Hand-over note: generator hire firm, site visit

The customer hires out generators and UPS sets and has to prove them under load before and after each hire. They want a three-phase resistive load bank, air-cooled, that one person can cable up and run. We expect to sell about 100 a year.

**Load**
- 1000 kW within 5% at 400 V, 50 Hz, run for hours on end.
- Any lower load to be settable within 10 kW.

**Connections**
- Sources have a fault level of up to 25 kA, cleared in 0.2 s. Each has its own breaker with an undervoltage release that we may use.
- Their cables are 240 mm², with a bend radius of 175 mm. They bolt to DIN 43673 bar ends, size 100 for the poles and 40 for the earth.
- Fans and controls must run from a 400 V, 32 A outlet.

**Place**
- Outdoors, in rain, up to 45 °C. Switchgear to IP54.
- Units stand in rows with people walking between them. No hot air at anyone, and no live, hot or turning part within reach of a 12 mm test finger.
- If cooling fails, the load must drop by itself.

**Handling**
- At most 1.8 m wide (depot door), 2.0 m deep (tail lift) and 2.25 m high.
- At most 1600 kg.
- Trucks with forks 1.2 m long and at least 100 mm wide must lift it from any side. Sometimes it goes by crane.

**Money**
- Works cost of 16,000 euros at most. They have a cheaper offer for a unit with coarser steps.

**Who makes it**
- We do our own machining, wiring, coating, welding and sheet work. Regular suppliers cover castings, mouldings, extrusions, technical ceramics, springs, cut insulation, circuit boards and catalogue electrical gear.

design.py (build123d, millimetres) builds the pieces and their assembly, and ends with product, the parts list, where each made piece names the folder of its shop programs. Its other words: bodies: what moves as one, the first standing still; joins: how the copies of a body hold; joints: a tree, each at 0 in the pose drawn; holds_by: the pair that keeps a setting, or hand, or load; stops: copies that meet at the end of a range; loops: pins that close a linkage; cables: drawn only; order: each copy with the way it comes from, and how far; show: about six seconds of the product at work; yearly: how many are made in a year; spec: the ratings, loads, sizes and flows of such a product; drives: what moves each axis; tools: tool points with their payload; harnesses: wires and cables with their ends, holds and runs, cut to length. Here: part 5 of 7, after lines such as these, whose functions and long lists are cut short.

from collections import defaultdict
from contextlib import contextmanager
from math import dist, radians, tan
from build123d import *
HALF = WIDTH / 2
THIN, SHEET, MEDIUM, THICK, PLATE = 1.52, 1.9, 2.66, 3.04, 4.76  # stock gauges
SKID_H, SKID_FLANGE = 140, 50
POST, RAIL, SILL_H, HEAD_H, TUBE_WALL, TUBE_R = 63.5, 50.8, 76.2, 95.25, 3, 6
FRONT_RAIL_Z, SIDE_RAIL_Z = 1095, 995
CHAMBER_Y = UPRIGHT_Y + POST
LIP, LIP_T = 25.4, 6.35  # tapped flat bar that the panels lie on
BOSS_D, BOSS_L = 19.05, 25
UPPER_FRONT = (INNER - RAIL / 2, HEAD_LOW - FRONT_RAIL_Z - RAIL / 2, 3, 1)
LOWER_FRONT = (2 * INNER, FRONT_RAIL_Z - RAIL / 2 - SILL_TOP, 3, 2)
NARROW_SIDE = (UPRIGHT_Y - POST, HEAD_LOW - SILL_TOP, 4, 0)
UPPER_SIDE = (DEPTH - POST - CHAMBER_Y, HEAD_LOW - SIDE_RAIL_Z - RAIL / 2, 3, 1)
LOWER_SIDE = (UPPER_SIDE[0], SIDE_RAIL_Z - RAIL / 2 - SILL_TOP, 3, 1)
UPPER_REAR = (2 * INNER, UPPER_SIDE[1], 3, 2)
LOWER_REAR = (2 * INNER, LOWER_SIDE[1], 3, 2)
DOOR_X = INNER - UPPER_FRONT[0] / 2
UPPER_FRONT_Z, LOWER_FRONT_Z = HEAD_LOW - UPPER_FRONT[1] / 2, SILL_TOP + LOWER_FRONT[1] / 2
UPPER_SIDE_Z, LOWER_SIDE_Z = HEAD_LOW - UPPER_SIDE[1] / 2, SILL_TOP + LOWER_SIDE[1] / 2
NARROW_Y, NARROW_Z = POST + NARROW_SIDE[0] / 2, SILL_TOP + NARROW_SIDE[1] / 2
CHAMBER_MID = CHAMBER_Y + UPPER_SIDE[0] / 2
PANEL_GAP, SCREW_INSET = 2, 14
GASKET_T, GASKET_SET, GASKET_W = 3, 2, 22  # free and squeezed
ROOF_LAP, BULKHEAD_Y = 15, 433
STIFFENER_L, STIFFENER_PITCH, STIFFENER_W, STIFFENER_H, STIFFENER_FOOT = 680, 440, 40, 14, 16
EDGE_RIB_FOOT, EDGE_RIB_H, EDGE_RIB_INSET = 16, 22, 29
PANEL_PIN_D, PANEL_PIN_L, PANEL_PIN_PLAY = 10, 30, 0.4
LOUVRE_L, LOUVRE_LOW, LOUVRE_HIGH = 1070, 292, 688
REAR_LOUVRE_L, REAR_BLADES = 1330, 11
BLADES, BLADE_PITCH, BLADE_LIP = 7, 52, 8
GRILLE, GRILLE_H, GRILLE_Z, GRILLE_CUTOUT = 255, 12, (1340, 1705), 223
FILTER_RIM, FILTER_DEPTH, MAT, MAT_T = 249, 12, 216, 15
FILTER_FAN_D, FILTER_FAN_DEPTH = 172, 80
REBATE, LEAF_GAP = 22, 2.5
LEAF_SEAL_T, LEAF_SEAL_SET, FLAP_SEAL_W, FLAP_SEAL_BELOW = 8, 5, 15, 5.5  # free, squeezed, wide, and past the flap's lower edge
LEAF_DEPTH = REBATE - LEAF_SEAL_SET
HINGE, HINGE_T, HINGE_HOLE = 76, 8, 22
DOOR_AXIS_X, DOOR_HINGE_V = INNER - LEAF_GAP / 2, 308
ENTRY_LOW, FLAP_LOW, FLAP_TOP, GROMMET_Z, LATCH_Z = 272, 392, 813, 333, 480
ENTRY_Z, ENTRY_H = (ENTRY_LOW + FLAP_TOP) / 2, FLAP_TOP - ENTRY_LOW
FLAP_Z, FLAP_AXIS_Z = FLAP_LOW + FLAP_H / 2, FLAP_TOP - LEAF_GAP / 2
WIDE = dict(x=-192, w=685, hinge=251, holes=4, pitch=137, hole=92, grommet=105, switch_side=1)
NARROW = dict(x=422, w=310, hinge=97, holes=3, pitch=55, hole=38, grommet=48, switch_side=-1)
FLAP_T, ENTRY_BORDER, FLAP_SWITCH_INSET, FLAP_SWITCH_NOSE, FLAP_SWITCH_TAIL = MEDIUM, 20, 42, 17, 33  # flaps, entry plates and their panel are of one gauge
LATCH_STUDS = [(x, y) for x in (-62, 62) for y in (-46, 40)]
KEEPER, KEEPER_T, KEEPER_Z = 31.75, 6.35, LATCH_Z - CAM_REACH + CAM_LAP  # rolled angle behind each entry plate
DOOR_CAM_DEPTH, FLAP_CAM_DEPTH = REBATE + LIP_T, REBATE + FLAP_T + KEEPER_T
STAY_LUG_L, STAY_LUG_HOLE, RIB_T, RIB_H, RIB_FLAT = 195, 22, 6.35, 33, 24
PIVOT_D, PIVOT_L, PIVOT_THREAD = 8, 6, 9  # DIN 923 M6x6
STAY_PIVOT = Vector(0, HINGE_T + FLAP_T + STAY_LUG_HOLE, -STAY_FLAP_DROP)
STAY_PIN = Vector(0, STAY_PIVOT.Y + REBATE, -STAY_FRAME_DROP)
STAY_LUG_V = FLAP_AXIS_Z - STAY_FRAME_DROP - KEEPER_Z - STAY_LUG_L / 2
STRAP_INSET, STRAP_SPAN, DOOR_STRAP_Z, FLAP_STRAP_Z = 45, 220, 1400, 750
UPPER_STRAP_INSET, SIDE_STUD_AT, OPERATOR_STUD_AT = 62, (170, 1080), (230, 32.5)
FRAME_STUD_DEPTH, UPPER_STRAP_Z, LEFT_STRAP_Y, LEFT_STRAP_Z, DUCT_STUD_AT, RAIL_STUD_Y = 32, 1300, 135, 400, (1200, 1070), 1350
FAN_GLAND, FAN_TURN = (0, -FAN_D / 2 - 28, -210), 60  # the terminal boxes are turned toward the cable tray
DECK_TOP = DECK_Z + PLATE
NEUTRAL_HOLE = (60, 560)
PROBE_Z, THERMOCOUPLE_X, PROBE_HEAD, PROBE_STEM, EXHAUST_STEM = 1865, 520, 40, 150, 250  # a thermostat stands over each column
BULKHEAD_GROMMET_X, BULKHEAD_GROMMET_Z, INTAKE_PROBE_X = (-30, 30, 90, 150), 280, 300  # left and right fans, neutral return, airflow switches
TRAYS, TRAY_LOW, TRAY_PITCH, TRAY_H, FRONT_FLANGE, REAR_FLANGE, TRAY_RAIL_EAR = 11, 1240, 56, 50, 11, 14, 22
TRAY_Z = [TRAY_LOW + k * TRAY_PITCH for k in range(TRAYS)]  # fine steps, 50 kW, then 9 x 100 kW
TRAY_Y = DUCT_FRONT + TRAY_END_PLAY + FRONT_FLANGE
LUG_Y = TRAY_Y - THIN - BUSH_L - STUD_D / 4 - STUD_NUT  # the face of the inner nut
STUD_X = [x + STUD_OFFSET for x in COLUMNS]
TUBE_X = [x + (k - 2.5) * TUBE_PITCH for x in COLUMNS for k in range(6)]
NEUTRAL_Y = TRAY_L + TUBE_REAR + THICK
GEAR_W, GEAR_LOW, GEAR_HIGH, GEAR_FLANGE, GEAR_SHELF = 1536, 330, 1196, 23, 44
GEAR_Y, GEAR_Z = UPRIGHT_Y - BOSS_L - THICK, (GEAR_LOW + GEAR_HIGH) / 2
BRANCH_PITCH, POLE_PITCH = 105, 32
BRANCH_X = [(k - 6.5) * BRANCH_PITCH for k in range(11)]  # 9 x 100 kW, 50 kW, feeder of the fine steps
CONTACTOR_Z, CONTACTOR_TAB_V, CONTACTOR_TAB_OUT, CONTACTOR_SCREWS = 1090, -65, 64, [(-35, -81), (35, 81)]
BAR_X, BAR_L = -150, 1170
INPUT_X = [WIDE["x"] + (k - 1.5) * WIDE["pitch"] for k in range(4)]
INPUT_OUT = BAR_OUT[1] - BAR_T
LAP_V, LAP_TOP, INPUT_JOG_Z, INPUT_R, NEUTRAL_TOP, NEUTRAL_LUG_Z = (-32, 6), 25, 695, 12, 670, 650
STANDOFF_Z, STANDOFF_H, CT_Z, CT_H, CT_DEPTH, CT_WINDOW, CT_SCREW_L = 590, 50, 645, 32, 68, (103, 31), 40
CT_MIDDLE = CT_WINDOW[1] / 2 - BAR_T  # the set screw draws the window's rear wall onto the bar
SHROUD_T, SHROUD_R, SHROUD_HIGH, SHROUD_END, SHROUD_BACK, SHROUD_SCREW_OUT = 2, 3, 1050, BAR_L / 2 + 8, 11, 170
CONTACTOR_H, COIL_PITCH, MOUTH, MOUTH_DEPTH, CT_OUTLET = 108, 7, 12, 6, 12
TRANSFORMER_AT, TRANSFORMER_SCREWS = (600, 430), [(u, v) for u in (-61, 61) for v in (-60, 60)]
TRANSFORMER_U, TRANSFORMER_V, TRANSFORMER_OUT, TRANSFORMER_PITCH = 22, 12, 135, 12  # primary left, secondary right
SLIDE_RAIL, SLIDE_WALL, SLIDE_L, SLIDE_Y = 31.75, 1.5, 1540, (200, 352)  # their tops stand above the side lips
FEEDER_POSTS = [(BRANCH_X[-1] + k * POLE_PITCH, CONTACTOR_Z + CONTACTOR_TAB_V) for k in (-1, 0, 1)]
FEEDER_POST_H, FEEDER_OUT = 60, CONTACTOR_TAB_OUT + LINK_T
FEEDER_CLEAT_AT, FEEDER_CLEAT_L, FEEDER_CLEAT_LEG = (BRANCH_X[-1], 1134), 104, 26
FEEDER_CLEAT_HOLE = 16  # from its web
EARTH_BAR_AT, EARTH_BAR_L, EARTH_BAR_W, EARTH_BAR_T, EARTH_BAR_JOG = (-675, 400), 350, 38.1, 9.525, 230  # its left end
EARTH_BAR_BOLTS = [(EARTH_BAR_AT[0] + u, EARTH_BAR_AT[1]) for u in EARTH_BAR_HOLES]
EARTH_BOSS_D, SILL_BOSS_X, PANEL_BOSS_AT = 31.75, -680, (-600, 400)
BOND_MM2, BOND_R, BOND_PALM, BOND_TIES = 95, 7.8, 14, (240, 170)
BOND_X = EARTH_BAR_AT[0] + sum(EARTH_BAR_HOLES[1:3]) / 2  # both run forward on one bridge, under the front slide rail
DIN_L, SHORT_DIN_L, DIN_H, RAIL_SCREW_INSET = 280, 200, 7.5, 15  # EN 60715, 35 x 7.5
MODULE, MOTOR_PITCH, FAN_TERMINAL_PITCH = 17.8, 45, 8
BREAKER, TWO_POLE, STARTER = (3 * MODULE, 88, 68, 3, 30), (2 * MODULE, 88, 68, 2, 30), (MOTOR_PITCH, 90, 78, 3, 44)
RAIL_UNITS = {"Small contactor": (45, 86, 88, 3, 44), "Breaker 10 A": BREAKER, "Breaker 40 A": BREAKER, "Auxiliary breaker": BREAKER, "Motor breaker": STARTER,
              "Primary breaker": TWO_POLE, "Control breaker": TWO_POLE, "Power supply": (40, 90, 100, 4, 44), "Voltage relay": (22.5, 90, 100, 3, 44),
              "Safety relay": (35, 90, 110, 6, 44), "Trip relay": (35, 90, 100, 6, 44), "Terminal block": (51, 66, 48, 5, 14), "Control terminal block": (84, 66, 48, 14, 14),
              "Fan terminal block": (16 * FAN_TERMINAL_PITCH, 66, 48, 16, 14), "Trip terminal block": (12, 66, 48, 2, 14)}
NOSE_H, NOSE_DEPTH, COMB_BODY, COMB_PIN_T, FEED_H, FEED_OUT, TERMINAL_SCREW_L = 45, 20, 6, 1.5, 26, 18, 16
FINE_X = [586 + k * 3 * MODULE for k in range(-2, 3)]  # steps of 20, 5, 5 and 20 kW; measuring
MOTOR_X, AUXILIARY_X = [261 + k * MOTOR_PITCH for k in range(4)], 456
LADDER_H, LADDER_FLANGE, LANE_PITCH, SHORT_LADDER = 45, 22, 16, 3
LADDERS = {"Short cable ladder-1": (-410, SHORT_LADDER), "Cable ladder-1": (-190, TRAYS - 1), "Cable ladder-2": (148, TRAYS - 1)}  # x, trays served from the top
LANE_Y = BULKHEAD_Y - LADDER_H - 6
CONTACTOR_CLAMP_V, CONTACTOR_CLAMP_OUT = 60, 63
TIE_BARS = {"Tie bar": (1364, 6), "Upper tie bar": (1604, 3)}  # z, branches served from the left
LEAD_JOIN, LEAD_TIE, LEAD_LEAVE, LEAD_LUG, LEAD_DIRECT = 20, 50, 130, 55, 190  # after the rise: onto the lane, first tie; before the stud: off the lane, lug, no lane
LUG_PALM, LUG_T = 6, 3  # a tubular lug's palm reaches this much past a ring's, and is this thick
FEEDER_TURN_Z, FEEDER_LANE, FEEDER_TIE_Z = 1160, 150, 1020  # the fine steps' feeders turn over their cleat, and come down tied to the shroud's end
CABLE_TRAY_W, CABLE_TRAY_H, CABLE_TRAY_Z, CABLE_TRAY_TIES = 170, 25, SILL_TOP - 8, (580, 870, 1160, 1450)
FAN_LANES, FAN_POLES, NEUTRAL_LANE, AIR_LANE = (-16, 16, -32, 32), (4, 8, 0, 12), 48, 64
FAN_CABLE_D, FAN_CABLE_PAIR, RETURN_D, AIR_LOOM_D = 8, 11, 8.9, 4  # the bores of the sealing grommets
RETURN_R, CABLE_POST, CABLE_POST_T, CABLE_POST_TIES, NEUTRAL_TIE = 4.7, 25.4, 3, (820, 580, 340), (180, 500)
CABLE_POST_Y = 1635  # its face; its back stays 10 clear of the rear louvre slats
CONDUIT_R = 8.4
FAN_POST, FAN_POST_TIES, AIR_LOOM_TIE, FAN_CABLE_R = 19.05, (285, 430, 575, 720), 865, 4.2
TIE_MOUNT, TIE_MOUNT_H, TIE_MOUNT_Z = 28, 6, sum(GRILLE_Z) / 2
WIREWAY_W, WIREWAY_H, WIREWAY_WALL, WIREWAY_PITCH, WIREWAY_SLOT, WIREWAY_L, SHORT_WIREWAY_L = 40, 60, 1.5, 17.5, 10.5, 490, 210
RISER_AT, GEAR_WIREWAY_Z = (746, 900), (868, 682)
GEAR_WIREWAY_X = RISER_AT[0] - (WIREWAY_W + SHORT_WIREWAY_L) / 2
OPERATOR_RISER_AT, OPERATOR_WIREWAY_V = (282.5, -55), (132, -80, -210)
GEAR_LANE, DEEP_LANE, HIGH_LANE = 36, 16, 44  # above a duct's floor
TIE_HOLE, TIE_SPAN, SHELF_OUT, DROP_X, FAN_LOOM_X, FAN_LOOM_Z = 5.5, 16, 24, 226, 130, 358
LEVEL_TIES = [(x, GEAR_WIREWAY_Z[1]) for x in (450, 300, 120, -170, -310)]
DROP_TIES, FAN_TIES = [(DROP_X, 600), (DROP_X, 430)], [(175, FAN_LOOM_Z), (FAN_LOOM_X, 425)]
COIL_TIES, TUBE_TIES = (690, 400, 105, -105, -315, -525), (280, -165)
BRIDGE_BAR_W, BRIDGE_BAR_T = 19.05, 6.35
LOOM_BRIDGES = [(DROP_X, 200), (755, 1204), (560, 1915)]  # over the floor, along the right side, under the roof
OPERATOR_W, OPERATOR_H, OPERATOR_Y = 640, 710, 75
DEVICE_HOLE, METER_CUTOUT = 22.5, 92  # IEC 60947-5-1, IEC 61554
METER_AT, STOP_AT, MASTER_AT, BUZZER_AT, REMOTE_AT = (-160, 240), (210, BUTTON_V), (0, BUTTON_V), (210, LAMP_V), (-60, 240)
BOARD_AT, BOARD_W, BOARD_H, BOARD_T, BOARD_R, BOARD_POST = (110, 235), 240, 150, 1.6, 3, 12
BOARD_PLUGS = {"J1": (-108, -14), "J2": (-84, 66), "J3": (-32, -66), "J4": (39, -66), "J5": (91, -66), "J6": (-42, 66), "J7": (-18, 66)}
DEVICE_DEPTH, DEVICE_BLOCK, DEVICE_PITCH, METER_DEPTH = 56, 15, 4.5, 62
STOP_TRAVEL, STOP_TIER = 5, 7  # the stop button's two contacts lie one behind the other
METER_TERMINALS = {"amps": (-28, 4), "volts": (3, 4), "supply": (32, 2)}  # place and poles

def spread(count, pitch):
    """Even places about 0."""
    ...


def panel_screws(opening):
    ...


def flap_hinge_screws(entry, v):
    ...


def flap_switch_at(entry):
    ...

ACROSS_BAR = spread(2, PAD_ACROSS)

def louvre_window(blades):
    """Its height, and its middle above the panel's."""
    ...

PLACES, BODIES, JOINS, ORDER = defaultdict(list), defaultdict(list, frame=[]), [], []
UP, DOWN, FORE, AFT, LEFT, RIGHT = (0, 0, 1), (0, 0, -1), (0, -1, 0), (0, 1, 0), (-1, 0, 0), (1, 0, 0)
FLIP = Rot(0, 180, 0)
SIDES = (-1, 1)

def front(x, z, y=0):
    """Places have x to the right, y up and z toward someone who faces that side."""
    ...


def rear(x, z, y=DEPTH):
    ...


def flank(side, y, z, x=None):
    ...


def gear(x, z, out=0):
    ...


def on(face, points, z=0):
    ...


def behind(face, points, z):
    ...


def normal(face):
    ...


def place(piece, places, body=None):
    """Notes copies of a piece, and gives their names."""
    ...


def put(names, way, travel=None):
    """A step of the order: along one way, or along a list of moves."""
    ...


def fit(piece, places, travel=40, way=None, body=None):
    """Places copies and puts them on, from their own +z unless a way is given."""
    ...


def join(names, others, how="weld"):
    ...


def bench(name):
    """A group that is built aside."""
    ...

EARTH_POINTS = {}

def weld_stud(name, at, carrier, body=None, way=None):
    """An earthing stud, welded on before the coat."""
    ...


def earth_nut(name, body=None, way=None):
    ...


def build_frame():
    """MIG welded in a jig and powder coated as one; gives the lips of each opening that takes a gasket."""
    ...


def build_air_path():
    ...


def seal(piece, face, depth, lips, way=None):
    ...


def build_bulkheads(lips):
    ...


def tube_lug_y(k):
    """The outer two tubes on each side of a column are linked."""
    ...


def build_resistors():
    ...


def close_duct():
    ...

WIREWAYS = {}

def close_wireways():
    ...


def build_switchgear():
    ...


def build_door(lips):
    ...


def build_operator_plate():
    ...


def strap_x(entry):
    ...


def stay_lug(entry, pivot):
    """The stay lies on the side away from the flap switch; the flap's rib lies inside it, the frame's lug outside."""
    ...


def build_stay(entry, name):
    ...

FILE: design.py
def build_entry(entry, name, grommet_piece, sheet):
    x, body = entry["x"], f"{name.lower()} flap"
    floor, latch, axis = front(x, ENTRY_Z, REBATE), front(x, LATCH_Z), front(x, FLAP_AXIS_Z)
    fit(grommet_piece, [front(x + u, GROMMET_Z, REBATE) for u in spread(entry["holes"], entry["pitch"])])
    seal(f"{name} flap gasket", front(x, (FLAP_TOP - PANEL_GAP + FLAP_LOW - FLAP_SEAL_BELOW) / 2), REBATE, sheet)
    fit("Flap switch", on(floor, [flap_switch_at(entry)]), 70)
    fit("Sensor nut", on(floor, [flap_switch_at(entry)]))
    fit("Sensor nut", behind(floor, [flap_switch_at(entry)], -FLAP_T))
    with bench(body) as group:
        leaf = fit(f"{name} flap", front(x, FLAP_Z), body=body)
        rib = Location(Plane((stay_lug(entry, STAY_PIVOT) * Pos(-PIVOT_L - RIB_T / 2, 0)).position, UP, LEFT))
        join(fit("Flap rib", rib, way=AFT, body=body), leaf)
        weld_stud(body, rear(strap_x(entry) - STRAP_SPAN, FLAP_AXIS_Z - STRAP_INSET, FLAP_T), leaf, body)
        earth_nut(body, body)
        for at in on(axis, [(s * entry["hinge"], 0) for s in SIDES]):
            put(place("Flap hinge base", at) + place("Flap hinge wing", at, body), FORE, 40)
        fit("Screw M5 short", behind(axis, flap_hinge_screws(entry, -HINGE_HOLE), -FLAP_T), body=body)
        put(place("Latch dish", latch, body) + place("Latch handle", latch, f"{name.lower()} latch"), FORE, 60)
        fit("Nut M4", behind(latch, LATCH_STUDS, -FLAP_T), body=body)
        build_stay(entry, name.lower())
    put(group, [(0, -LEAF_DEPTH - 2, 0), tuple((STAY_PIVOT - STAY_PIN) * 6)])  # the stay is fed in through the window
    fit("Screw M5 short", behind(axis, flap_hinge_screws(entry, HINGE_HOLE), -FLAP_T))
    fit("Lock cam", latch * Pos(0, 0, -FLAP_CAM_DEPTH), way=AFT, body=f"{name.lower()} latch")
    fit("Cam screw", latch * Pos(0, 0, -FLAP_CAM_DEPTH - PLATE) * FLIP, body=f"{name.lower()} latch")
    fit("Pivot screw", stay_lug(entry, STAY_PIN) * Pos(0, 0, STAY_LUG_HOLE) * Rot(0, -90, 0), 25)


def screw_on(group, face, opening):
    put(group, normal(face), 120)
    fit("Panel screw", on(face, panel_screws(opening)))


def rib_edges(sheet, face, opening, upright, level):
    """Spot welds a rib behind each edge of a sealed panel, just inside the lips."""
    u, v, inside = opening[0] / 2 - EDGE_RIB_INSET, opening[1] / 2 - EDGE_RIB_INSET, normal(face * FLIP)
    join(fit(upright, [face * Pos(s * u, 0) * Rot(0, 0, 90 - 90 * s) for s in SIDES], way=inside), sheet)
    join(fit(level, [face * Pos(0, s * v) * Rot(0, 0, 90 * s) for s in SIDES], way=inside), sheet)


def stiffened_panel(name, piece, face, opening, ribs, stud=None, edges=None):
    with bench(name) as group:
        sheet = fit(piece, face)
        join(fit("Stiffener", on(face, [(u, 0) for u in spread(ribs, STIFFENER_PITCH)], -SHEET), way=normal(face * FLIP)), sheet)  # spot welded
        if edges:
            rib_edges(sheet, face * Pos(0, 0, -SHEET), opening, *edges)
        if stud:
            weld_stud(name, stud, sheet)
            earth_nut(name)
    screw_on(group, face, opening)


def louvred_panel(name, kind, cheek, face, opening, length, blades):
    inside, (_, middle) = normal(face * FLIP), louvre_window(blades)
    with bench(name) as group:
        sheet = fit(f"{kind} louvre panel", face)
        cheeks = join(fit(cheek, [face * Pos(s * length / 2, middle, -SHEET) * Rot(0, 0, 90 - 90 * s) for s in SIDES], way=inside), sheet)
        low = LOUVRE_LOW + PANEL_GAP - LOWER_SIDE_Z
        join(fit(f"{kind} louvre slat", on(face, [(0, low + k * BLADE_PITCH) for k in range(blades)]), 80, inside), cheeks)
    screw_on(group, face, opening)


def build_skin(lips):
    sealed, back = SHEET + GASKET_SET, REBATE + FLAP_T
    seal("Lower gasket", LOWER_FACE, FLAP_T + GASKET_SET, lips["lower"])
    with bench("terminal panel") as group:
        sheet = fit("Lower front panel", LOWER_FACE)
        join(fit("Panel earth boss", PANEL_BOSS), sheet)
        u, v = (size / 2 - LIP - PANEL_PIN_D / 2 - PANEL_PIN_PLAY for size in LOWER_FRONT[:2])
        join(fit("Panel pin", behind(LOWER_FACE, [(-u, -v), (u, -v)], -FLAP_T)), sheet)
        rib_edges(sheet, LOWER_FACE * Pos(0, 0, -FLAP_T), LOWER_FRONT, "Front edge rib", "Cross rib")
        wide = join(fit("Wide entry plate", front(WIDE["x"], ENTRY_Z, back), way=AFT), sheet)
        narrow = join(fit("Narrow entry plate", front(NARROW["x"], ENTRY_Z, back), way=AFT), sheet)
        for entry, plate, piece in ((WIDE, wide, "Wide keeper"), (NARROW, narrow, "Narrow keeper")):
            ledge = join(fit(piece, rear(entry["x"], KEEPER_Z - KEEPER, back)), plate)
            join(fit("Stay lug", Pos(0, 0, -STAY_LUG_V) * stay_lug(entry, STAY_PIN)), plate + ledge)
        weld_stud("wide entry", rear(strap_x(WIDE), FLAP_STRAP_Z, back), wide)
        weld_stud("narrow entry", rear(strap_x(NARROW), FLAP_STRAP_Z, back), narrow)
        for name in ("wide entry", "narrow entry"):
            earth_nut(name)
        fit("Bond screw", PANEL_BOSS * Pos(0, 0, BOSS_L))
        build_entry(WIDE, "Wide", "Large grommet", wide)
        build_entry(NARROW, "Narrow", "Small grommet", narrow)
    screw_on(group, LOWER_FACE, LOWER_FRONT)
    seal("Upper gasket", UPPER_FACE, sealed, lips["upper"])
    stiffened_panel("upper front panel", "Upper front panel", UPPER_FACE, UPPER_FRONT, 1, rear(-RAIL / 2 - UPPER_STRAP_INSET, UPPER_STRAP_Z, SHEET), ("Front edge rib", "Half cross rib"))
    for s, hand in zip(SIDES, ("left", "right")):
        face = flank(s, NARROW_Y, NARROW_Z)
        seal("Side gasket", face, sealed, lips[s])
        with bench(f"{hand} filter panel") as group:
            sheet = fit("Narrow side panel", face)
            rib_edges(sheet, face * Pos(0, 0, -SHEET), NARROW_SIDE, "Edge rib", "Short edge rib")
            if s > 0:
                weld_stud("fan panel", flank(-1, *SIDE_STUD_AT, HALF - SHEET), sheet)
                earth_nut("fan panel")
                join(fit("Tie mount", flank(-1, NARROW_Y, TIE_MOUNT_Z, HALF - SHEET)), sheet, "glue")
            else:
                weld_stud("left panel", flank(1, LEFT_STRAP_Y, LEFT_STRAP_Z, SHEET - HALF), sheet)
                earth_nut("left panel")
            for k, z in enumerate(GRILLE_Z, 1):
                at = flank(s, NARROW_Y, z)
                unit = place("Filter fan housing", at) + place("Filter fan rotor", at, f"filter rotor {k}") if s > 0 else place("Exit filter frame", at)
                frame = join(put(unit, normal(at), 110)[:1], sheet, "snap")
                fit("Filter mat", at * Pos(0, 0, -FILTER_DEPTH))
                join(fit("Filter grille", at), frame, "snap")
        screw_on(group, face, NARROW_SIDE)
        stiffened_panel(f"{hand} upper panel", "Upper side panel", flank(s, CHAMBER_MID, UPPER_SIDE_Z), UPPER_SIDE, 2)
        louvred_panel(f"{hand} louvres", "Side", "Louvre cheek", flank(s, CHAMBER_MID, LOWER_SIDE_Z), LOWER_SIDE, LOUVRE_L, BLADES)
    stiffened_panel("rear upper panel", "Upper rear panel", rear(0, UPPER_SIDE_Z), UPPER_REAR, 2)
    louvred_panel("rear louvres", "Rear", "Rear louvre cheek", rear(0, LOWER_SIDE_Z), LOWER_REAR, REAR_LOUVRE_L, REAR_BLADES)


UPPER_FACE, DOOR_FACE, LOWER_FACE = front(-DOOR_X, UPPER_FRONT_Z), front(DOOR_X, UPPER_FRONT_Z), front(0, LOWER_FRONT_Z)
UPPER_BULKHEAD_FACE, LOWER_BULKHEAD_FACE = front(0, UPPER_FRONT_Z, BULKHEAD_Y), front(0, LOWER_FRONT_Z, BULKHEAD_Y)

SILL_BOSS, PANEL_BOSS = rear(SILL_BOSS_X, SKID_H + SILL_H / 2, POST), rear(*PANEL_BOSS_AT, FLAP_T)
EARTH_BAR = gear(*EARTH_BAR_AT, EARTH_BAR_T) * Rot(0, 0, -90)
LIPS = build_frame()
build_air_path()
build_bulkheads(LIPS)
build_resistors()
build_door(LIPS)
build_operator_plate()
build_switchgear()
close_wireways()
close_duct()
build_skin(LIPS)


# ---------------------------------------------------------------- Wiring

# Free lengths of the sheathed cables between their ends and holds; a dressed wire is as long as its way.
UP_THE_POST = (146, 146, 146, 148)
FAR_FAN, NEAR_FAN = (195, 185, 291, 291, 136, *UP_THE_POST), (200, 185, 142, *UP_THE_POST)
FREE_LENGTHS = {"Fan 1": FAR_FAN, "Fan 2": FAR_FAN, "Fan 3": NEAR_FAN, "Fan 4": NEAR_FAN, "Filter fan link": (115, 115),
                "Door strap": (270,), "Wide flap strap": (260,), "Narrow flap strap": (260,),
                "Upper front panel strap": (260,), "Left panel strap": (260,), "Duct strap": (170,)}
CORES = [("L1", "brown"), ("L2", "black"), ("L3", "grey"), ("PE", "green-yellow")]
PHASES, COIL = [core for core, _ in CORES[:3]], ["A1", "A2"]
LIVE, RETURN, EARTH, PLUS, MINUS, SIGNAL = "0.75 mm2 red", "0.75 mm2 blue", "1.5 mm2 green-yellow", "0.5 mm2 violet", "0.5 mm2 white", "0.5 mm2 orange"
WIRED = "Bond screw-1"


def harness(name, after, stations, ends, holds, cover=None, **cores):
    """One run through its ends, holds and points, with a free length behind each end or hold, or else dressed by hand."""
    lengths, via = iter(FREE_LENGTHS.get(name, ())), []
    for station in stations:
        via += [station, next(lengths, 0)] if isinstance(station, str) else [station]
    run = {"via": via[:-1], "dressed": name not in FREE_LENGTHS, **({"cover": cover} if cover else {})}
    return {"name": name, "after": after, "ends": ends, "holds": holds, "runs": [run], **cores}


def tie(copy, at, along):
    return {"tie": copy, "at": at, "along": along}


def through_bulkhead(copy, x, along):
    return {"by": copy, "at": (x, BULKHEAD_Y + 1, BULKHEAD_GROMMET_Z), "along": along}


def load_lead(branch, phase):
    """From one pole of a step contactor to that phase's stud; the first contactor feeds the top tray."""
    level = TRAYS - 1 - branch
    x, stud, z = BRANCH_X[branch] + (phase - 1) * POLE_PITCH, STUD_X[phase], TRAY_Z[level]
    y, lane = GEAR_Y - CONTACTOR_CLAMP_OUT, z + (phase - 1) * LANE_PITCH
    way, reach = 1 if stud > x else -1, abs(stud - x)
    holds = {piece.lower(): tie(f"{piece}-1", (x, y, at), UP) for piece, (at, branches) in TIE_BARS.items() if branch < branches}
    stations = ["pole", *holds, (x, y, lane)]
    if reach > LEAD_DIRECT:
        stations.append((x + way * LEAD_JOIN, LANE_Y, lane))
        for k, (copy, (ladder, trays)) in list(enumerate(LADDERS.items(), 1))[::way]:
            at = (ladder + LADDER_FLANGE / 2, LANE_Y, lane)
            if branch < trays and LEAD_TIE < way * (at[0] - x) < reach:
                holds[f"ladder {k}"] = tie(copy, at, (way, 0, 0))
                stations.append(f"ladder {k}")
        stations += [(stud - way * LEAD_LEAVE, LANE_Y, lane), (stud - way * LEAD_LUG, LUG_Y - 6, z)]
    else:
        stations.append((stud - way * max(LEAD_LUG + LEAD_JOIN, reach), LUG_Y - 6, z))
    size, amps = (25, 72) if level == 1 else (50, 144)
    ends = {"pole": {"on": f"Step contactor-{branch + 1}", "by": "ferrule", "at": (x, y, CONTACTOR_Z + CONTACTOR_CLAMP_V), "out": UP},
            "stud": {"on": f"Terminal stud-{3 * level - 2 + phase}", "by": "ring M10", "at": (stud - way * LUG_PALM, LUG_Y, z), "out": (-way, 0, 0), "row": FORE}}
    wire = [f"T{level}L{phase + 1}", "pole.1", "stud.1", f"{size} mm2 silicone {CORES[phase][1]}", amps]
    return harness(f"Tray {level} L{phase + 1}", WIRED, stations + ["stud"], ends, holds, wires=[wire])


def neutral_return():
    """From the finned tubes' star strip through the deck, down the cable post, along the cable tray and up the gear plate to input bar N.
    It can carry no more than one phase of the fine steps."""
    x, y, z = NEUTRAL_HOLE[0], CHAMBER_MID + NEUTRAL_HOLE[1], CABLE_TRAY_Z + RETURN_R
    through, low, bar_y, bar_z = BULKHEAD_GROMMET_X[2], BULKHEAD_GROMMET_Z, GEAR_Y - INPUT_OUT, NEUTRAL_LUG_Z
    post_x, post_y, (rise_x, tie_z), plate_y = (RAIL + CABLE_POST) / 2, CABLE_POST_Y - RETURN_R, NEUTRAL_TIE, GEAR_Y - RETURN_R
    conduit_y = CABLE_POST_Y - CONDUIT_R
    down = {f"post {k}": tie("Cable post-1", (post_x, conduit_y if k == 1 else post_y, at), DOWN) for k, at in enumerate(CABLE_POST_TIES, 1)}
    along = {f"tie {k}": tie("Cable tray-1", (NEUTRAL_LANE, at, z), FORE) for k, at in enumerate(CABLE_TRAY_TIES[::-1], 1)}
    holds = {**down, **along, "seal": through_bulkhead("Neutral grommet-1", through, FORE), "plate": tie("Gear plate-1", (rise_x, plate_y, tie_z), UP)}
    stations = ["strip", (x, y + 4, TRAY_LOW - x), (x, y, DECK_TOP + 20), (x, conduit_y, SIDE_RAIL_Z - RAIL), (post_x, conduit_y, CABLE_POST_TIES[0] + 40), *down,
                (post_x, post_y, z), *along, (NEUTRAL_LANE, CABLE_TRAY_TIES[0] - 25, z), (through, CHAMBER_Y, low), "seal", (through, GEAR_Y - 40, low),
                (rise_x, GEAR_Y - 40, tie_z - 110), (rise_x, plate_y, tie_z - 40), "plate", (rise_x, plate_y, tie_z + 40), (rise_x, bar_y - 6, bar_z), "bar"]
    ends = {"strip": {"on": "Tube star strip-1", "by": "ring M6", "at": (LUG_PALM / 2, TRAY_Y + NEUTRAL_Y, TRAY_LOW - LUG_PALM / 2), "out": (1, 0, -1), "row": AFT},
            "bar": {"on": "Input bar N-1", "by": "ring M8", "at": (INPUT_X[3] + ACROSS_BAR[1] + LUG_PALM, bar_y, bar_z), "out": RIGHT, "row": FORE}}
    words = harness("Neutral return", WIRED, stations, ends, holds, wires=[["N", "strip.1", "bar.1", "25 mm2 silicone blue", 72]])
    (run,), first = words["runs"], words["runs"][0]["via"].index("post 1")  # a corrugated PTFE conduit covers it until it lies in front of the post
    return {**words, "runs": [{**run, "via": run["via"][:first + 1], "cover": "conduit 12"}, {**run, "via": run["via"][first:]}]}

def fan_cable(k):
    """From the fan terminals through the lower bulkhead and along the cable tray, then up a post to the fan's terminal box."""
    lane, gland = FAN_LANES[k], (PLACES["Fan case"][k] * Pos(*FAN_GLAND)).position
    side, outer, z = 1 if lane > 0 else -1, abs(lane) > LANE_PITCH, CABLE_TRAY_Z + FAN_CABLE_R
    poles = rail_end("Fan terminal block-1", -1, ["1", "2", "3", "4"], FAN_POLES[k])
    through, rise = side * (BULKHEAD_GROMMET_X[1] + (FAN_CABLE_PAIR if outer else -FAN_CABLE_PAIR) / 2), side * (FAN_POST / 2 + FAN_CABLE_R)
    along = {f"tie {n}": tie("Cable tray-1", (lane, at, z), AFT) for n, at in enumerate(CABLE_TRAY_TIES, 1) if at < gland.Y}
    up = {f"post {n}": tie(f"Fan cable post-{k // 2 + 1}", (rise, gland.Y, at), UP) for n, at in enumerate(FAN_POST_TIES, 1)}
    stations = ["block", (through, poles["at"][1], BULKHEAD_GROMMET_Z), "seal", (through, CHAMBER_Y, BULKHEAD_GROMMET_Z), (lane, CHAMBER_Y + 70, z), *along,
                (lane, gland.Y - 15, z + 15), *up, "fan"]
    ends = {"block": poles, "fan": {"on": f"Fan case-{k + 1}", "by": "lead", "at": tuple(gland), "out": DOWN}}  # through a gland to the motor's terminals
    cores = [[f"M{k + 1}{core}" if pin < 4 else core, str(pin), str(pin), colour, 4.6 if pin < 4 else 0] for pin, (core, colour) in enumerate(CORES, 1)]
    holds = {"seal": through_bulkhead(f"Bulkhead grommet-{k % 2 + 1}", through, AFT), **along, **up}
    return harness(f"Fan {k + 1}", WIRED, stations, ends, holds, cables=[{"kind": "4x1.5 cable", "d": FAN_CABLE_D, "from": "block", "to": "fan", "cores": cores}])


def filter_fan_terminal(k, side):
    at = (HALF - FILTER_FAN_DEPTH + 10, NARROW_Y, GRILLE_Z[k - 1] + side * (FILTER_FAN_D / 2 + 10))
    return terminals(f"Filter fan housing-{k}", at, (0, 0, side), ["L", "N"], 7.5, AFT, "spring")


def filter_fan_link():
    cable = {"kind": "2x0.75 cable", "d": 6.2, "from": "a", "to": "b", "cores": [["L230", "L", "L", "brown", 0.2], ["N230", "N", "N", "blue", 0.2]]}
    holds = {"mount": tie("Tie mount-1", (HALF - SHEET - TIE_MOUNT_H - 3.3, NARROW_Y, TIE_MOUNT_Z), UP)}
    return harness("Filter fan link", "Filter fan housing-2", ["a", "mount", "b"], {"a": filter_fan_terminal(1, 1), "b": filter_fan_terminal(2, -1)}, holds, cables=[cable])


def lug(copy, size, at, out, axis=FORE):
    return {"on": copy, "by": f"ring M{size}", "at": tuple(at), "out": out, "row": axis}


def stud_lug(name, out):
    stud, seat = EARTH_POINTS[name]
    return lug(stud, 6, seat.position, out, normal(seat))


def earth_leads():
    """Straps across the three hinge lines and from the frame to the sealed panels and the duct, and bonds from the earth bar to the frame and the terminal panel."""
    def lead(name, after, a, stations, b, holds=None, size=6):
        return harness(name, after, ["a", *stations, "b"], {"a": a, "b": b}, holds or {}, wires=[["PE", "a.1", "b.1", f"{size} mm2 flex green-yellow"]])

    bow = (DOOR_AXIS_X - 2 * STRAP_INSET, OPERATOR_Y / 2, DOOR_STRAP_Z + STRAP_SPAN / 2)
    leads = [lead("Door strap", "Lock cam-1", stud_lug("door frame", DOWN), [bow], stud_lug("door", UP))]
    for name, entry in (("wide", WIDE), ("narrow", NARROW)):
        bow = (strap_x(entry) - STRAP_SPAN / 2, REBATE, FLAP_STRAP_Z - STRAP_INSET)
        leads.append(lead(f"{name.title()} flap strap", "Lock cam-3", stud_lug(f"{name} entry", LEFT), [bow], stud_lug(f"{name} flap", RIGHT)))
    for name, carrier, after, way, slack, size in (("upper front panel", "mullion", "Upper gasket-1", UP, (-25, 25, 0), 6), ("left panel", "left post", "Side gasket-1", UP, (25, 25, 0), 6),
                                                   ("duct", "side rail", WIRED, AFT, (3, 0, 3), 16)):
        a, b = stud_lug(carrier, tuple(-Vector(way))), stud_lug(name, way)
        leads.append(lead(f"{name.capitalize()} strap", after, a, [tuple((Vector(a["at"]) + b["at"]) / 2 + slack)], b, size=size))
    bar_y, level = GEAR_Y - EARTH_BAR_T, SILL_BOSS.position.Z
    to_sill = [(BOND_X - BOND_R, POST + BOSS_L + BOND_R, level)]
    to_panel = [(BOND_X + BOND_R, POST + 45, level), (PANEL_BOSS_AT[0], FLAP_T + BOSS_L + BOND_R, PANEL_BOSS_AT[1] - 80)]
    bonds = ("Frame earth", WIRED, "Earth boss-1", SILL_BOSS, RIGHT, to_sill), ("Terminal panel earth", "@terminal panel", "Panel earth boss-1", PANEL_BOSS, DOWN, to_panel)
    for (name, after, copy, base, out, onward), (x, z), side, y in zip(bonds, EARTH_BAR_BOLTS[1:], SIDES, BOND_TIES):
        lane, seat = BOND_X + side * BOND_R, (base * Pos(0, 0, BOSS_L)).position + Vector(out) * BOND_PALM
        way, ties = [(x, bar_y - BOND_R, GEAR_LOW), (lane, SLIDE_Y[1] - 62, level), "bridge", *onward], {"bridge": tie("Loom bridge-4", (lane, y, level), FORE)}
        leads.append(lead(name, after, lug("Earth bar-1", 10, (x, bar_y, z - BOND_PALM), DOWN), way, lug(copy, 10, seat, out, AFT), ties, BOND_MM2))
    return leads


class Loom:
    """A harness of single wires that branches like a tree and is dressed by hand."""

    def __init__(self, name, ends, after=WIRED, sweep=12):
        self.ends, self.sweep = ends, sweep  # a branch leaves its trunk this far before it turns off
        self.words = {"name": name, "after": after, "ends": ends, "holds": {}, "runs": [], "wires": []}

    def hold(self, at, along, copy=None, **words):
        name = f"{'tie' if copy else 'fork'} {len(self.words['holds']) + 1}"
        self.words["holds"][name] = {**tie(copy, tuple(at), along), **words} if copy else {"at": tuple(at), "along": along}
        return name

    def run(self, stations, duct=None, cover=None):
        via = [word for station in stations for word in ([station, 0] if isinstance(station, str) else [tuple(station)])]
        self.words["runs"].append({"via": via[:-1], "dressed": True, **{word: value for word, value in (("in", duct), ("cover", cover)) if value}})

    def before(self, end, length):
        return Vector(self.ends[end]["at"]) + Vector(self.ends[end]["out"]).normalized() * length

    def trunk(self, stations, through, along, taps, ties=(), duct=None, cover=None, **tied):
        """Goes on from stations along a straight line. Each tap turns off through its points to the end of its name; the others are given back to go on from."""
        origin, way, onward, last = Vector(through), Vector(along), {}, None
        stops = [((Vector(points[0]) - origin).dot(way), name, points) for name, points in taps.items()] + [((Vector(at) - origin).dot(way), copy, None) for copy, at in ties]
        stops.sort(key=lambda stop: stop[0])
        for k, (far, name, points) in enumerate(stops, 1):
            foot = origin + way * far
            if not points or k < len(stops) and (last is None or far - last > 1):
                hold = self.hold(foot - way * self.sweep, along) if points else self.hold(foot, along, name, **tied)
                self.run([*stations, hold], duct if len(stations) == 1 or far > WIREWAY_L / 2 else None, cover)
                stations, last = [hold], far
            if points:
                onward[name] = [*stations, foot, *[point for point in points if (Vector(point) - foot).length > 1]]
                if name in self.ends:
                    self.run([*onward.pop(name), name], cover=cover)
        return onward

    def slot(self, duct, end):
        """The way from a duct through its nearest slot to an end beside it."""
        plane = Plane(WIREWAYS[duct])
        near = plane.to_local_coords(self.before(end, 16))
        slot = Vector(round(near.X / WIREWAY_PITCH) * WIREWAY_PITCH, (WIREWAY_W / 2 + 2) * (1 if plane.to_local_coords(self.before(end, 0)).Y > 0 else -1), min(near.Z, WIREWAY_H - 10))
        return [plane.from_local_coords(point) for point in [slot] + [near] * (abs(near.Y) > abs(slot.Y) + 8)]

    def wire(self, net, kind, amps, *pins):
        """One wire, or a daisy chain through several pins."""
        self.words["wires"] += [[net, a, b, kind, amps] for a, b in zip(pins, pins[1:])]

    def phases(self, net, size, amps, a, b, count=3):
        for core, colour in CORES[:count]:
            self.wire(f"{net}{core}", f"{size} {colour}", amps, f"{a}.{core}", f"{b}.{core}")


def on_gear(x, z, out=0):
    return Vector(x, GEAR_Y - out, z)


def on_operator(u, v, out=0):
    """Behind the operator plate."""
    return Vector(DOOR_X + u, OPERATOR_Y + SHEET + out, UPPER_FRONT_Z + v)


def terminals(copy, at, out, pins, pitch, row=RIGHT, by="ferrule"):
    """A row of terminals whose mouths lie about at; ferrules go in to the mouths' floor."""
    at = Vector(at) - Vector(out) * MOUTH_DEPTH * (by == "ferrule")
    return {"on": copy, "by": by, "at": tuple(at), "out": out, "row": row, "pins": {pin: tuple(at + Vector(row) * u) for pin, u in zip(pins, spread(len(pins), pitch))}}


def rail_end(copy, side, pins=PHASES, first=0):
    """Poles of a rail device, from the first one named: side 1 is its top, -1 its underside."""
    piece, _, number = copy.rpartition("-")
    (w, h, _, poles, mouth), at = RAIL_UNITS[piece], PLACES[piece][int(number) - 1]
    return terminals(copy, (at * Pos((first + (len(pins) - poles) / 2) * w / poles, side * h / 2, mouth)).position, (0, 0, side), pins, w / poles)


def device_end(copy, at, pins):
    """The terminals of a 22 mm device that face the nearest duct."""
    side = 1 if min(OPERATOR_WIREWAY_V, key=lambda v: abs(v - at[1])) > at[1] else -1
    return terminals(copy, on_operator(at[0], at[1] + side * DEVICE_BLOCK / 2, HIGH_LANE), (0, 0, side), pins, 2 * DEVICE_PITCH / (len(pins) - 1))


def probe_end(piece, k=1, by="lead"):
    at = PLACES[piece][k - 1] * Pos(0, 0, PROBE_HEAD)
    return terminals(f"{piece}-{k}", at.position, normal(at), ["1", "2"], 2.5, tuple(Plane(at).x_dir), by)


def plugs(*refs):
    return {ref: {"board": "Step board-1", "ref": ref} for ref in refs}


def over_plug(ref, out):
    return on_operator(BOARD_AT[0] - BOARD_PLUGS[ref][0], BOARD_AT[1] + BOARD_PLUGS[ref][1], out)


def link(name, net, size, amps, a, b, points=(), count=3):
    loom = Loom(name, {"a": a, "b": b})
    loom.run(["a", *points, "b"])
    loom.phases(net, size, amps, "a", "b", count)
    return loom.words


FINE_STEPS = [("Breaker 40 A-1", 6, 29), ("Breaker 10 A-1", 1.5, 7.2), ("Breaker 10 A-2", 1.5, 7.2), ("Breaker 40 A-2", 6, 29)]  # breaker, mm2, amps


def fine_step_wiring():
    """The feeder fuses' links to the comb, breakers to contactors, and a loom along the shelf to the finned tubes."""
    harnesses, feed = [], PLACES["Step comb bar"][0].position + (0, 2 * MOUTH_DEPTH - FEED_OUT, -(FEED_H + COMB_BODY) / 2)
    drop = BAR_X + SHROUD_END + RETURN_R
    for phase, (core, colour) in enumerate(CORES[:3]):
        (x, z), pole, near, far = FEEDER_POSTS[phase], FINE_X[0] + (phase - 1) * MODULE, FEEDER_OUT + RETURN_R, FEEDER_LANE + (1 - phase) * LANE_PITCH
        ends = {"link": lug(f"Copper link {core}-{len(BRANCH_X)}", 8, on_gear(x, z + LUG_PALM, FEEDER_OUT), UP),
                "comb": {"on": "Step comb bar-1", "by": "ferrule", "at": (pole, feed.Y, feed.Z), "out": FORE}}
        holds = {"cleat": tie("Feeder cleat-1", tuple(on_gear(x, FEEDER_CLEAT_AT[1] - FEEDER_CLEAT_HOLE, near)), UP),
                 "shroud": tie("Bar shroud-1", tuple(on_gear(drop, FEEDER_TIE_Z, far)), DOWN)}
        over = [on_gear(x, FEEDER_TURN_Z, near), on_gear(x, FEEDER_TURN_Z, far), on_gear(drop, FEEDER_TURN_Z, far)]
        stations = ["link", "cleat", *map(tuple, over), "shroud", tuple(on_gear(drop, feed.Z + 50, far)), tuple(on_gear(pole, feed.Z, far)), "comb"]
        wire = [f"F{core}", "link.1", "comb.1", f"25 mm2 silicone {colour}", 72]
        harnesses.append(harness(f"Fine feeder {core}", WIRED, stations, ends, holds, wires=[wire]))
    loom, taps, lane = Loom("Tube leads", {}, sweep=18), {}, GEAR_HIGH + 9
    for k, (breaker, size, amps) in enumerate(FINE_STEPS, 1):
        harnesses.append(link(f"Fine step {k} link", f"Q{k}", f"{size} mm2 silicone", amps, rail_end(breaker, 1), rail_end(f"Small contactor-{k}", -1)))
        loom.ends[f"K{k}"] = rail_end(f"Small contactor-{k}", 1)
        taps[f"K{k}"] = [on_gear(FINE_X[k - 1], lane, GEAR_SHELF + 14)]
        for phase, (core, colour) in enumerate(CORES[:3]):
            tube = f"Small finned tube-{2 * phase + k - 1}" if k in (2, 3) else f"Tube link-{2 * phase + 1 + k // 4}"
            at = Vector(TUBE_X[6 * phase + k], tube_lug_y(k), TRAY_LOW)
            loom.ends[f"E{k}{core}"] = lug(tube, 6, at, RIGHT)
            taps[f"E{k}{core}"] = [at + (36, -4, 0)]
            loom.wire(f"E{k}{core}", f"{size} mm2 silicone {colour}", amps, f"K{k}.{core}", f"E{k}{core}.1")
    loom.trunk(["K4", *taps.pop("K4"), on_gear(FINE_X[3], lane, SHELF_OUT)], on_gear(0, lane, SHELF_OUT), LEFT, taps, [("Gear plate-1", (x, 0, 0)) for x in TUBE_TIES])
    return harnesses + [loom.words]


def auxiliary_wiring():
    """Terminals, main breaker, fan contactor, motor breakers and fan terminals; the control transformer between its breakers."""
    def winding(side, pins):
        return terminals("Control transformer-1", on_gear(TRANSFORMER_AT[0] + side * TRANSFORMER_U, TRANSFORMER_AT[1] + TRANSFORMER_V, TRANSFORMER_OUT), UP, pins, TRANSFORMER_PITCH)

    def under(a, b):
        return [(*end["at"][:2], TRANSFORMER_AT[1] + 72) for end in (a, b)]

    feed = Loom("Auxiliary distribution", {"K": rail_end("Small contactor-5", 1), "main": rail_end("Auxiliary breaker-1", 1), "control": rail_end("Primary breaker-1", 1, PHASES[:2])}, sweep=18)
    arch = feed.before("main", 40)
    feed.trunk(["K", (*feed.ends["K"]["at"][:2], arch.Z)], arch, RIGHT, {"main": [arch], "control": [feed.before("control", 40)]})
    feed.phases("A", "6 mm2", 19.2, "main", "K")
    feed.phases("A", "6 mm2", 0.8, "K", "control", 2)

    primary = rail_end("Primary breaker-1", -1, PHASES[:2]), winding(-1, PHASES[:2])
    secondary = Loom("Transformer secondary", {"a": winding(1, ["L", "N"]), "b": rail_end("Control breaker-1", -1, ["L", "N"])})
    secondary.run(["a", *under(*secondary.ends.values()), "b"])
    secondary.wire("T230", "1.5 mm2 red", 1.3, "a.L", "b.L")
    secondary.wire("T0", "1.5 mm2 blue", 1.3, "a.N", "b.N")

    fans, out = Loom("Fan loom", {}), 7
    for k, first in enumerate(FAN_POLES, 1):
        fans.ends.update({f"Q{k}": rail_end(f"Motor breaker-{k}", -1), f"X{k}": rail_end("Fan terminal block-1", 1, first=first)})
        fans.phases(f"M{k}", "1.5 mm2", 4.6, f"Q{k}", f"X{k}")
    taps = {f"Q{k}": [on_gear(x, FAN_LOOM_Z, DIN_H + STARTER[4])] for k, x in enumerate(MOTOR_X, 1)}
    corner, top = on_gear(FAN_LOOM_X, FAN_LOOM_Z, out), on_gear(FAN_LOOM_X, fans.before("X1", 50).Z, out)
    way = fans.trunk(["Q4", *taps.pop("Q4"), on_gear(MOTOR_X[3], FAN_LOOM_Z, out)], corner, LEFT, {**taps, "on": [corner]}, [("Gear plate-1", on_gear(*FAN_TIES[0]))])
    way = fans.trunk(way["on"], corner, UP, {"on": [top]}, [("Gear plate-1", on_gear(*FAN_TIES[1]))])
    fans.trunk(way["on"], top, LEFT, {f"X{k}": [fans.before(f"X{k}", 24)] for k in range(1, 5)})

    comb = terminals("Fan comb bar-1", (MOTOR_X[-1], *tuple(PLACES["Fan comb bar"][0].position + (0, 0, FEED_H))[1:]), UP, PHASES, MOTOR_PITCH / 3)
    return [link("Auxiliary inlet", "X", "6 mm2", 19.2, rail_end("Terminal block-1", 1), rail_end("Auxiliary breaker-1", -1)), feed.words,
            link("Fan feed", "K", "6 mm2", 18.4, rail_end("Small contactor-5", -1), comb), fans.words,
            link("Transformer primary", "P", "1.5 mm2", 0.8, *primary, under(*primary), 2), secondary.words]


STEP_COILS = [f"Step contactor-{k}" for k in range(1, TRAYS)] + [f"Small contactor-{k}" for k in range(1, 5)]
CONTROL_WAYS = (["L1", "L2", "L3", "N1", "N2", "N3", "N4"], ["E1", "E2", "E3", "P1", "P2", "M1", "M2"])  # 230 V, its return; earth, +24 V, 0 V


def control_ends():
    ends = {f"X{'ab'[k]} {name}": rail_end("Control terminal block-1", side, pins, 7 * k) for k, pins in enumerate(CONTROL_WAYS) for name, side in (("top", 1), ("foot", -1))}
    ends.update({"supply out": rail_end("Power supply-1", 1, ["P", "M"], 1), "supply in": rail_end("Power supply-1", -1, ["PE", "N", "L"]),
                 "safety in": rail_end("Safety relay-1", 1, ["A1", "A2", "S11", "S12"]), "safety out": rail_end("Safety relay-1", -1, ["13", "14", "23", "24", "S34", "Y32"]),
                 "trip": rail_end("Trip terminal block-1", 1, ["1", "2"]),
                 "trip relay": rail_end("Trip relay-1", 1, ["A1", "A2", "IN", "M", "11", "14"]), **{f"air {k}": probe_end("Airflow switch", k, "spring") for k in range(1, 5)},
                 "guard in": rail_end("Voltage relay-1", 1), "guard out": rail_end("Voltage relay-1", -1, ["11", "12"]), "sense": rail_end("Breaker 10 A-3", 1),
                 "mains": rail_end("Control breaker-1", 1, ["L", "N"]), "port": device_end("Remote port-1", REMOTE_AT, ["A", "B", "G"]),
                 "neutral": lug("Input bar N-1", 8, on_gear(INPUT_X[3] + ACROSS_BAR[0], NEUTRAL_LUG_Z, INPUT_OUT), UP), "intake": probe_end("Intake thermostat"),
                 "stop": device_end("Stop button body-1", STOP_AT, ["11", "12"]), "plate": stud_lug("operator plate", RIGHT), **plugs("J1", "J2", "J3"),
                 "filter": {**filter_fan_terminal(1, -1), "after": "@right filter panel"}, "panel": {**stud_lug("fan panel", AFT), "after": "@right filter panel"}})
    stop = ends["stop"]["pins"]
    stop.update({f"2{pole}": tuple(Vector(stop[f"1{pole}"]) - (0, STOP_TIER, 0)) for pole in (1, 2)})
    for k, copy in enumerate(STEP_COILS + ["Small contactor-5"], 1):
        piece, _, number = copy.rpartition("-")
        at, high = PLACES[piece][int(number) - 1].position, RAIL_UNITS[piece][1] if piece in RAIL_UNITS else CONTACTOR_H
        ends[f"K{k}"] = terminals(copy, on_gear(at.X, at.Z + high / 2, SHELF_OUT), UP, COIL, COIL_PITCH)
    for k, at in enumerate(PLACES["Motor breaker"], 1):
        ends[f"Q{k}"] = terminals(f"Motor breaker-{k}", (at * Pos(0, NOSE_H / 2, STARTER[2] - NOSE_DEPTH / 2)).position, UP, ["13", "14"], COIL_PITCH)
    for k, at in enumerate(PLACES["Current transformer"], 1):
        ends[f"CT{k}"] = terminals(f"Current transformer-{k}", (at * Pos(0, 0, CT_MIDDLE - CT_DEPTH / 2 - CT_OUTLET)).position, AFT, ["S1", "S2"], 5, by="lead")
    for k, at in enumerate(PLACES["Flap switch"], 1):
        ends[f"flap {k}"] = {"on": f"Flap switch-{k}", "by": "M12 4", "at": tuple((at * Pos(0, 0, -FLAP_SWITCH_TAIL)).position), "out": AFT, "row": RIGHT,
                             "after": "@terminal panel", "keyed": "each branch reaches only its own switch"}
    for (name, (u, _)), pins in zip(METER_TERMINALS.items(), (["I1", "I2", "I3", "IN"], PHASES + ["N"], ["L", "N"])):
        ends[f"meter {name}"] = terminals("Power meter-1", on_operator(METER_AT[0] + u, METER_AT[1] - METER_CUTOUT / 2, HIGH_LANE), DOWN, pins, COIL_PITCH)
    return ends


def lay_fan_chamber(loom, start):
    """Through the lower bulkhead, along the cable tray, and up both posts to the fans' airflow switches."""
    x, r = BULKHEAD_GROMMET_X[3], AIR_LOOM_D / 2 + 0.2
    loom.words["holds"]["seal"] = through_bulkhead("Signal grommet-1", x, AFT)
    loom.run([*start, "seal"], cover="sleeve")
    lane = Vector(AIR_LANE, CHAMBER_Y + 80, CABLE_TRAY_Z + r)
    feet = {f"Fan cable post-{k}": at.position + (0, -FAN_POST / 2 - r, 45) for k, at in enumerate(PLACES["Fan cable post"], 1)}
    crossings = {post: [foot + (AIR_LANE, -60, -15), foot + (0, -60, -15), foot] for post, foot in feet.items()}
    way = loom.trunk(["seal", (x, CHAMBER_Y, BULKHEAD_GROMMET_Z), lane], lane, AFT, crossings, [("Cable tray-1", (0, y, 0)) for y in CABLE_TRAY_TIES[:3]], cover="sleeve")
    for k, (post, foot) in enumerate(feet.items()):
        switches = {name: [loom.before(name, 25)] for name in (f"air {2 * k + 1}", f"air {2 * k + 2}")}
        loom.trunk(way[post], foot, UP, switches, [(post, (0, 0, z)) for z in (*FAN_POST_TIES, AIR_LOOM_TIE)], cover="sleeve")


def lay_gear_plate(loom):
    """From the riser duct along the two level ducts, on to the current transformers, and down to the motor breakers and the flaps; gives the riser's upper end."""
    def taps(duct, *ends):
        return {end: loom.slot(duct, end) for end in ends}

    x, (upper, lower), out, plate = RISER_AT[0], GEAR_WIREWAY_Z, 7.5, "Gear plate-1"
    riser = on_gear(x, upper + 2 * loom.sweep, GEAR_LANE)
    root = loom.hold(riser, DOWN)
    loom.trunk([root, on_gear(x, upper, GEAR_LANE)], on_gear(x, upper, GEAR_LANE), LEFT, taps("Short wire duct-1", "guard in", "safety in", "supply out", "Xa top", "Xb top"),
               duct="Short wire duct-1")
    mouth = on_gear(GEAR_WIREWAY_X - SHORT_WIREWAY_L / 2, lower, GEAR_LANE)
    way = loom.trunk([root, on_gear(x, lower, GEAR_LANE)], mouth, LEFT, {**taps("Short wire duct-2", "guard out", "safety out", "supply in", "Xa foot", "Xb foot", "mains", "trip", "trip relay"),
                                                                         "on": [mouth]}, duct="Short wire duct-2")
    sleeve = loom.hold(mouth + (10, 0, 0), LEFT)
    loom.run([way["on"][0], sleeve], "Short wire duct-2")
    branches = {f"CT{k}": [loom.before(f"CT{k}", 35)] for k in (1, 2, 3)}
    branches.update({"K15": [loom.before("K15", 40)], "neutral": [on_gear(loom.ends["neutral"]["at"][0], lower, INPUT_OUT + 2)], "drop": [on_gear(DROP_X, lower - 40, 3.5)]})
    way = loom.trunk([sleeve, mouth, on_gear(mouth.X - 40, lower, out)], on_gear(0, lower, out), LEFT, branches, [(plate, on_gear(*at)) for at in LEVEL_TIES], cover="sleeve")

    noses, floor = loom.before("Q1", 42), Vector(DROP_X + 4, SLIDE_Y[1] - 30, LOOM_BRIDGES[0][1] + BRIDGE_BAR_T / 2 + 2.4)
    way = loom.trunk(way["drop"], on_gear(DROP_X, 0, 3.5), DOWN, {"noses": [(DROP_X, noses.Y, noses.Z)], "on": [on_gear(DROP_X, FAN_LOOM_Z + 50, 3.5), (floor.X, floor.Y, FAN_LOOM_Z + 15)]},
                     [(plate, on_gear(*at)) for at in DROP_TIES])
    loom.trunk(way["noses"], noses, RIGHT, {f"Q{k}": [loom.before(f"Q{k}", 42)] for k in range(1, 5)})
    way = loom.trunk(way["on"], floor, DOWN, {"intake": [(INTAKE_PROBE_X, floor.Y, BULKHEAD_GROMMET_Z)], "fans": [(BULKHEAD_GROMMET_X[3], floor.Y, BULKHEAD_GROMMET_Z)], "on": [floor]})
    lay_fan_chamber(loom, way["fans"])
    rise = Vector(floor.X, loom.before("flap 1", 65).Y, floor.Z)
    way = loom.trunk(way["on"], floor, FORE, {"on": [rise]}, [("Loom bridge-1", (0, NARROW_Y + v, 0)) for v in (35, -70)])
    loom.trunk(way["on"], rise, UP, {f"flap {k}": [loom.before(f"flap {k}", 65)] for k in (1, 2)})

    sense = RISER_AT[1] + 9 * WIREWAY_PITCH
    return loom.trunk([root], riser, UP, {"sense": [on_gear(FINE_X[4], sense, DIN_H + BREAKER[4])], "on": [on_gear(x, sense + 40, GEAR_LANE)]}, duct="Gear riser duct-1")["on"][:1]
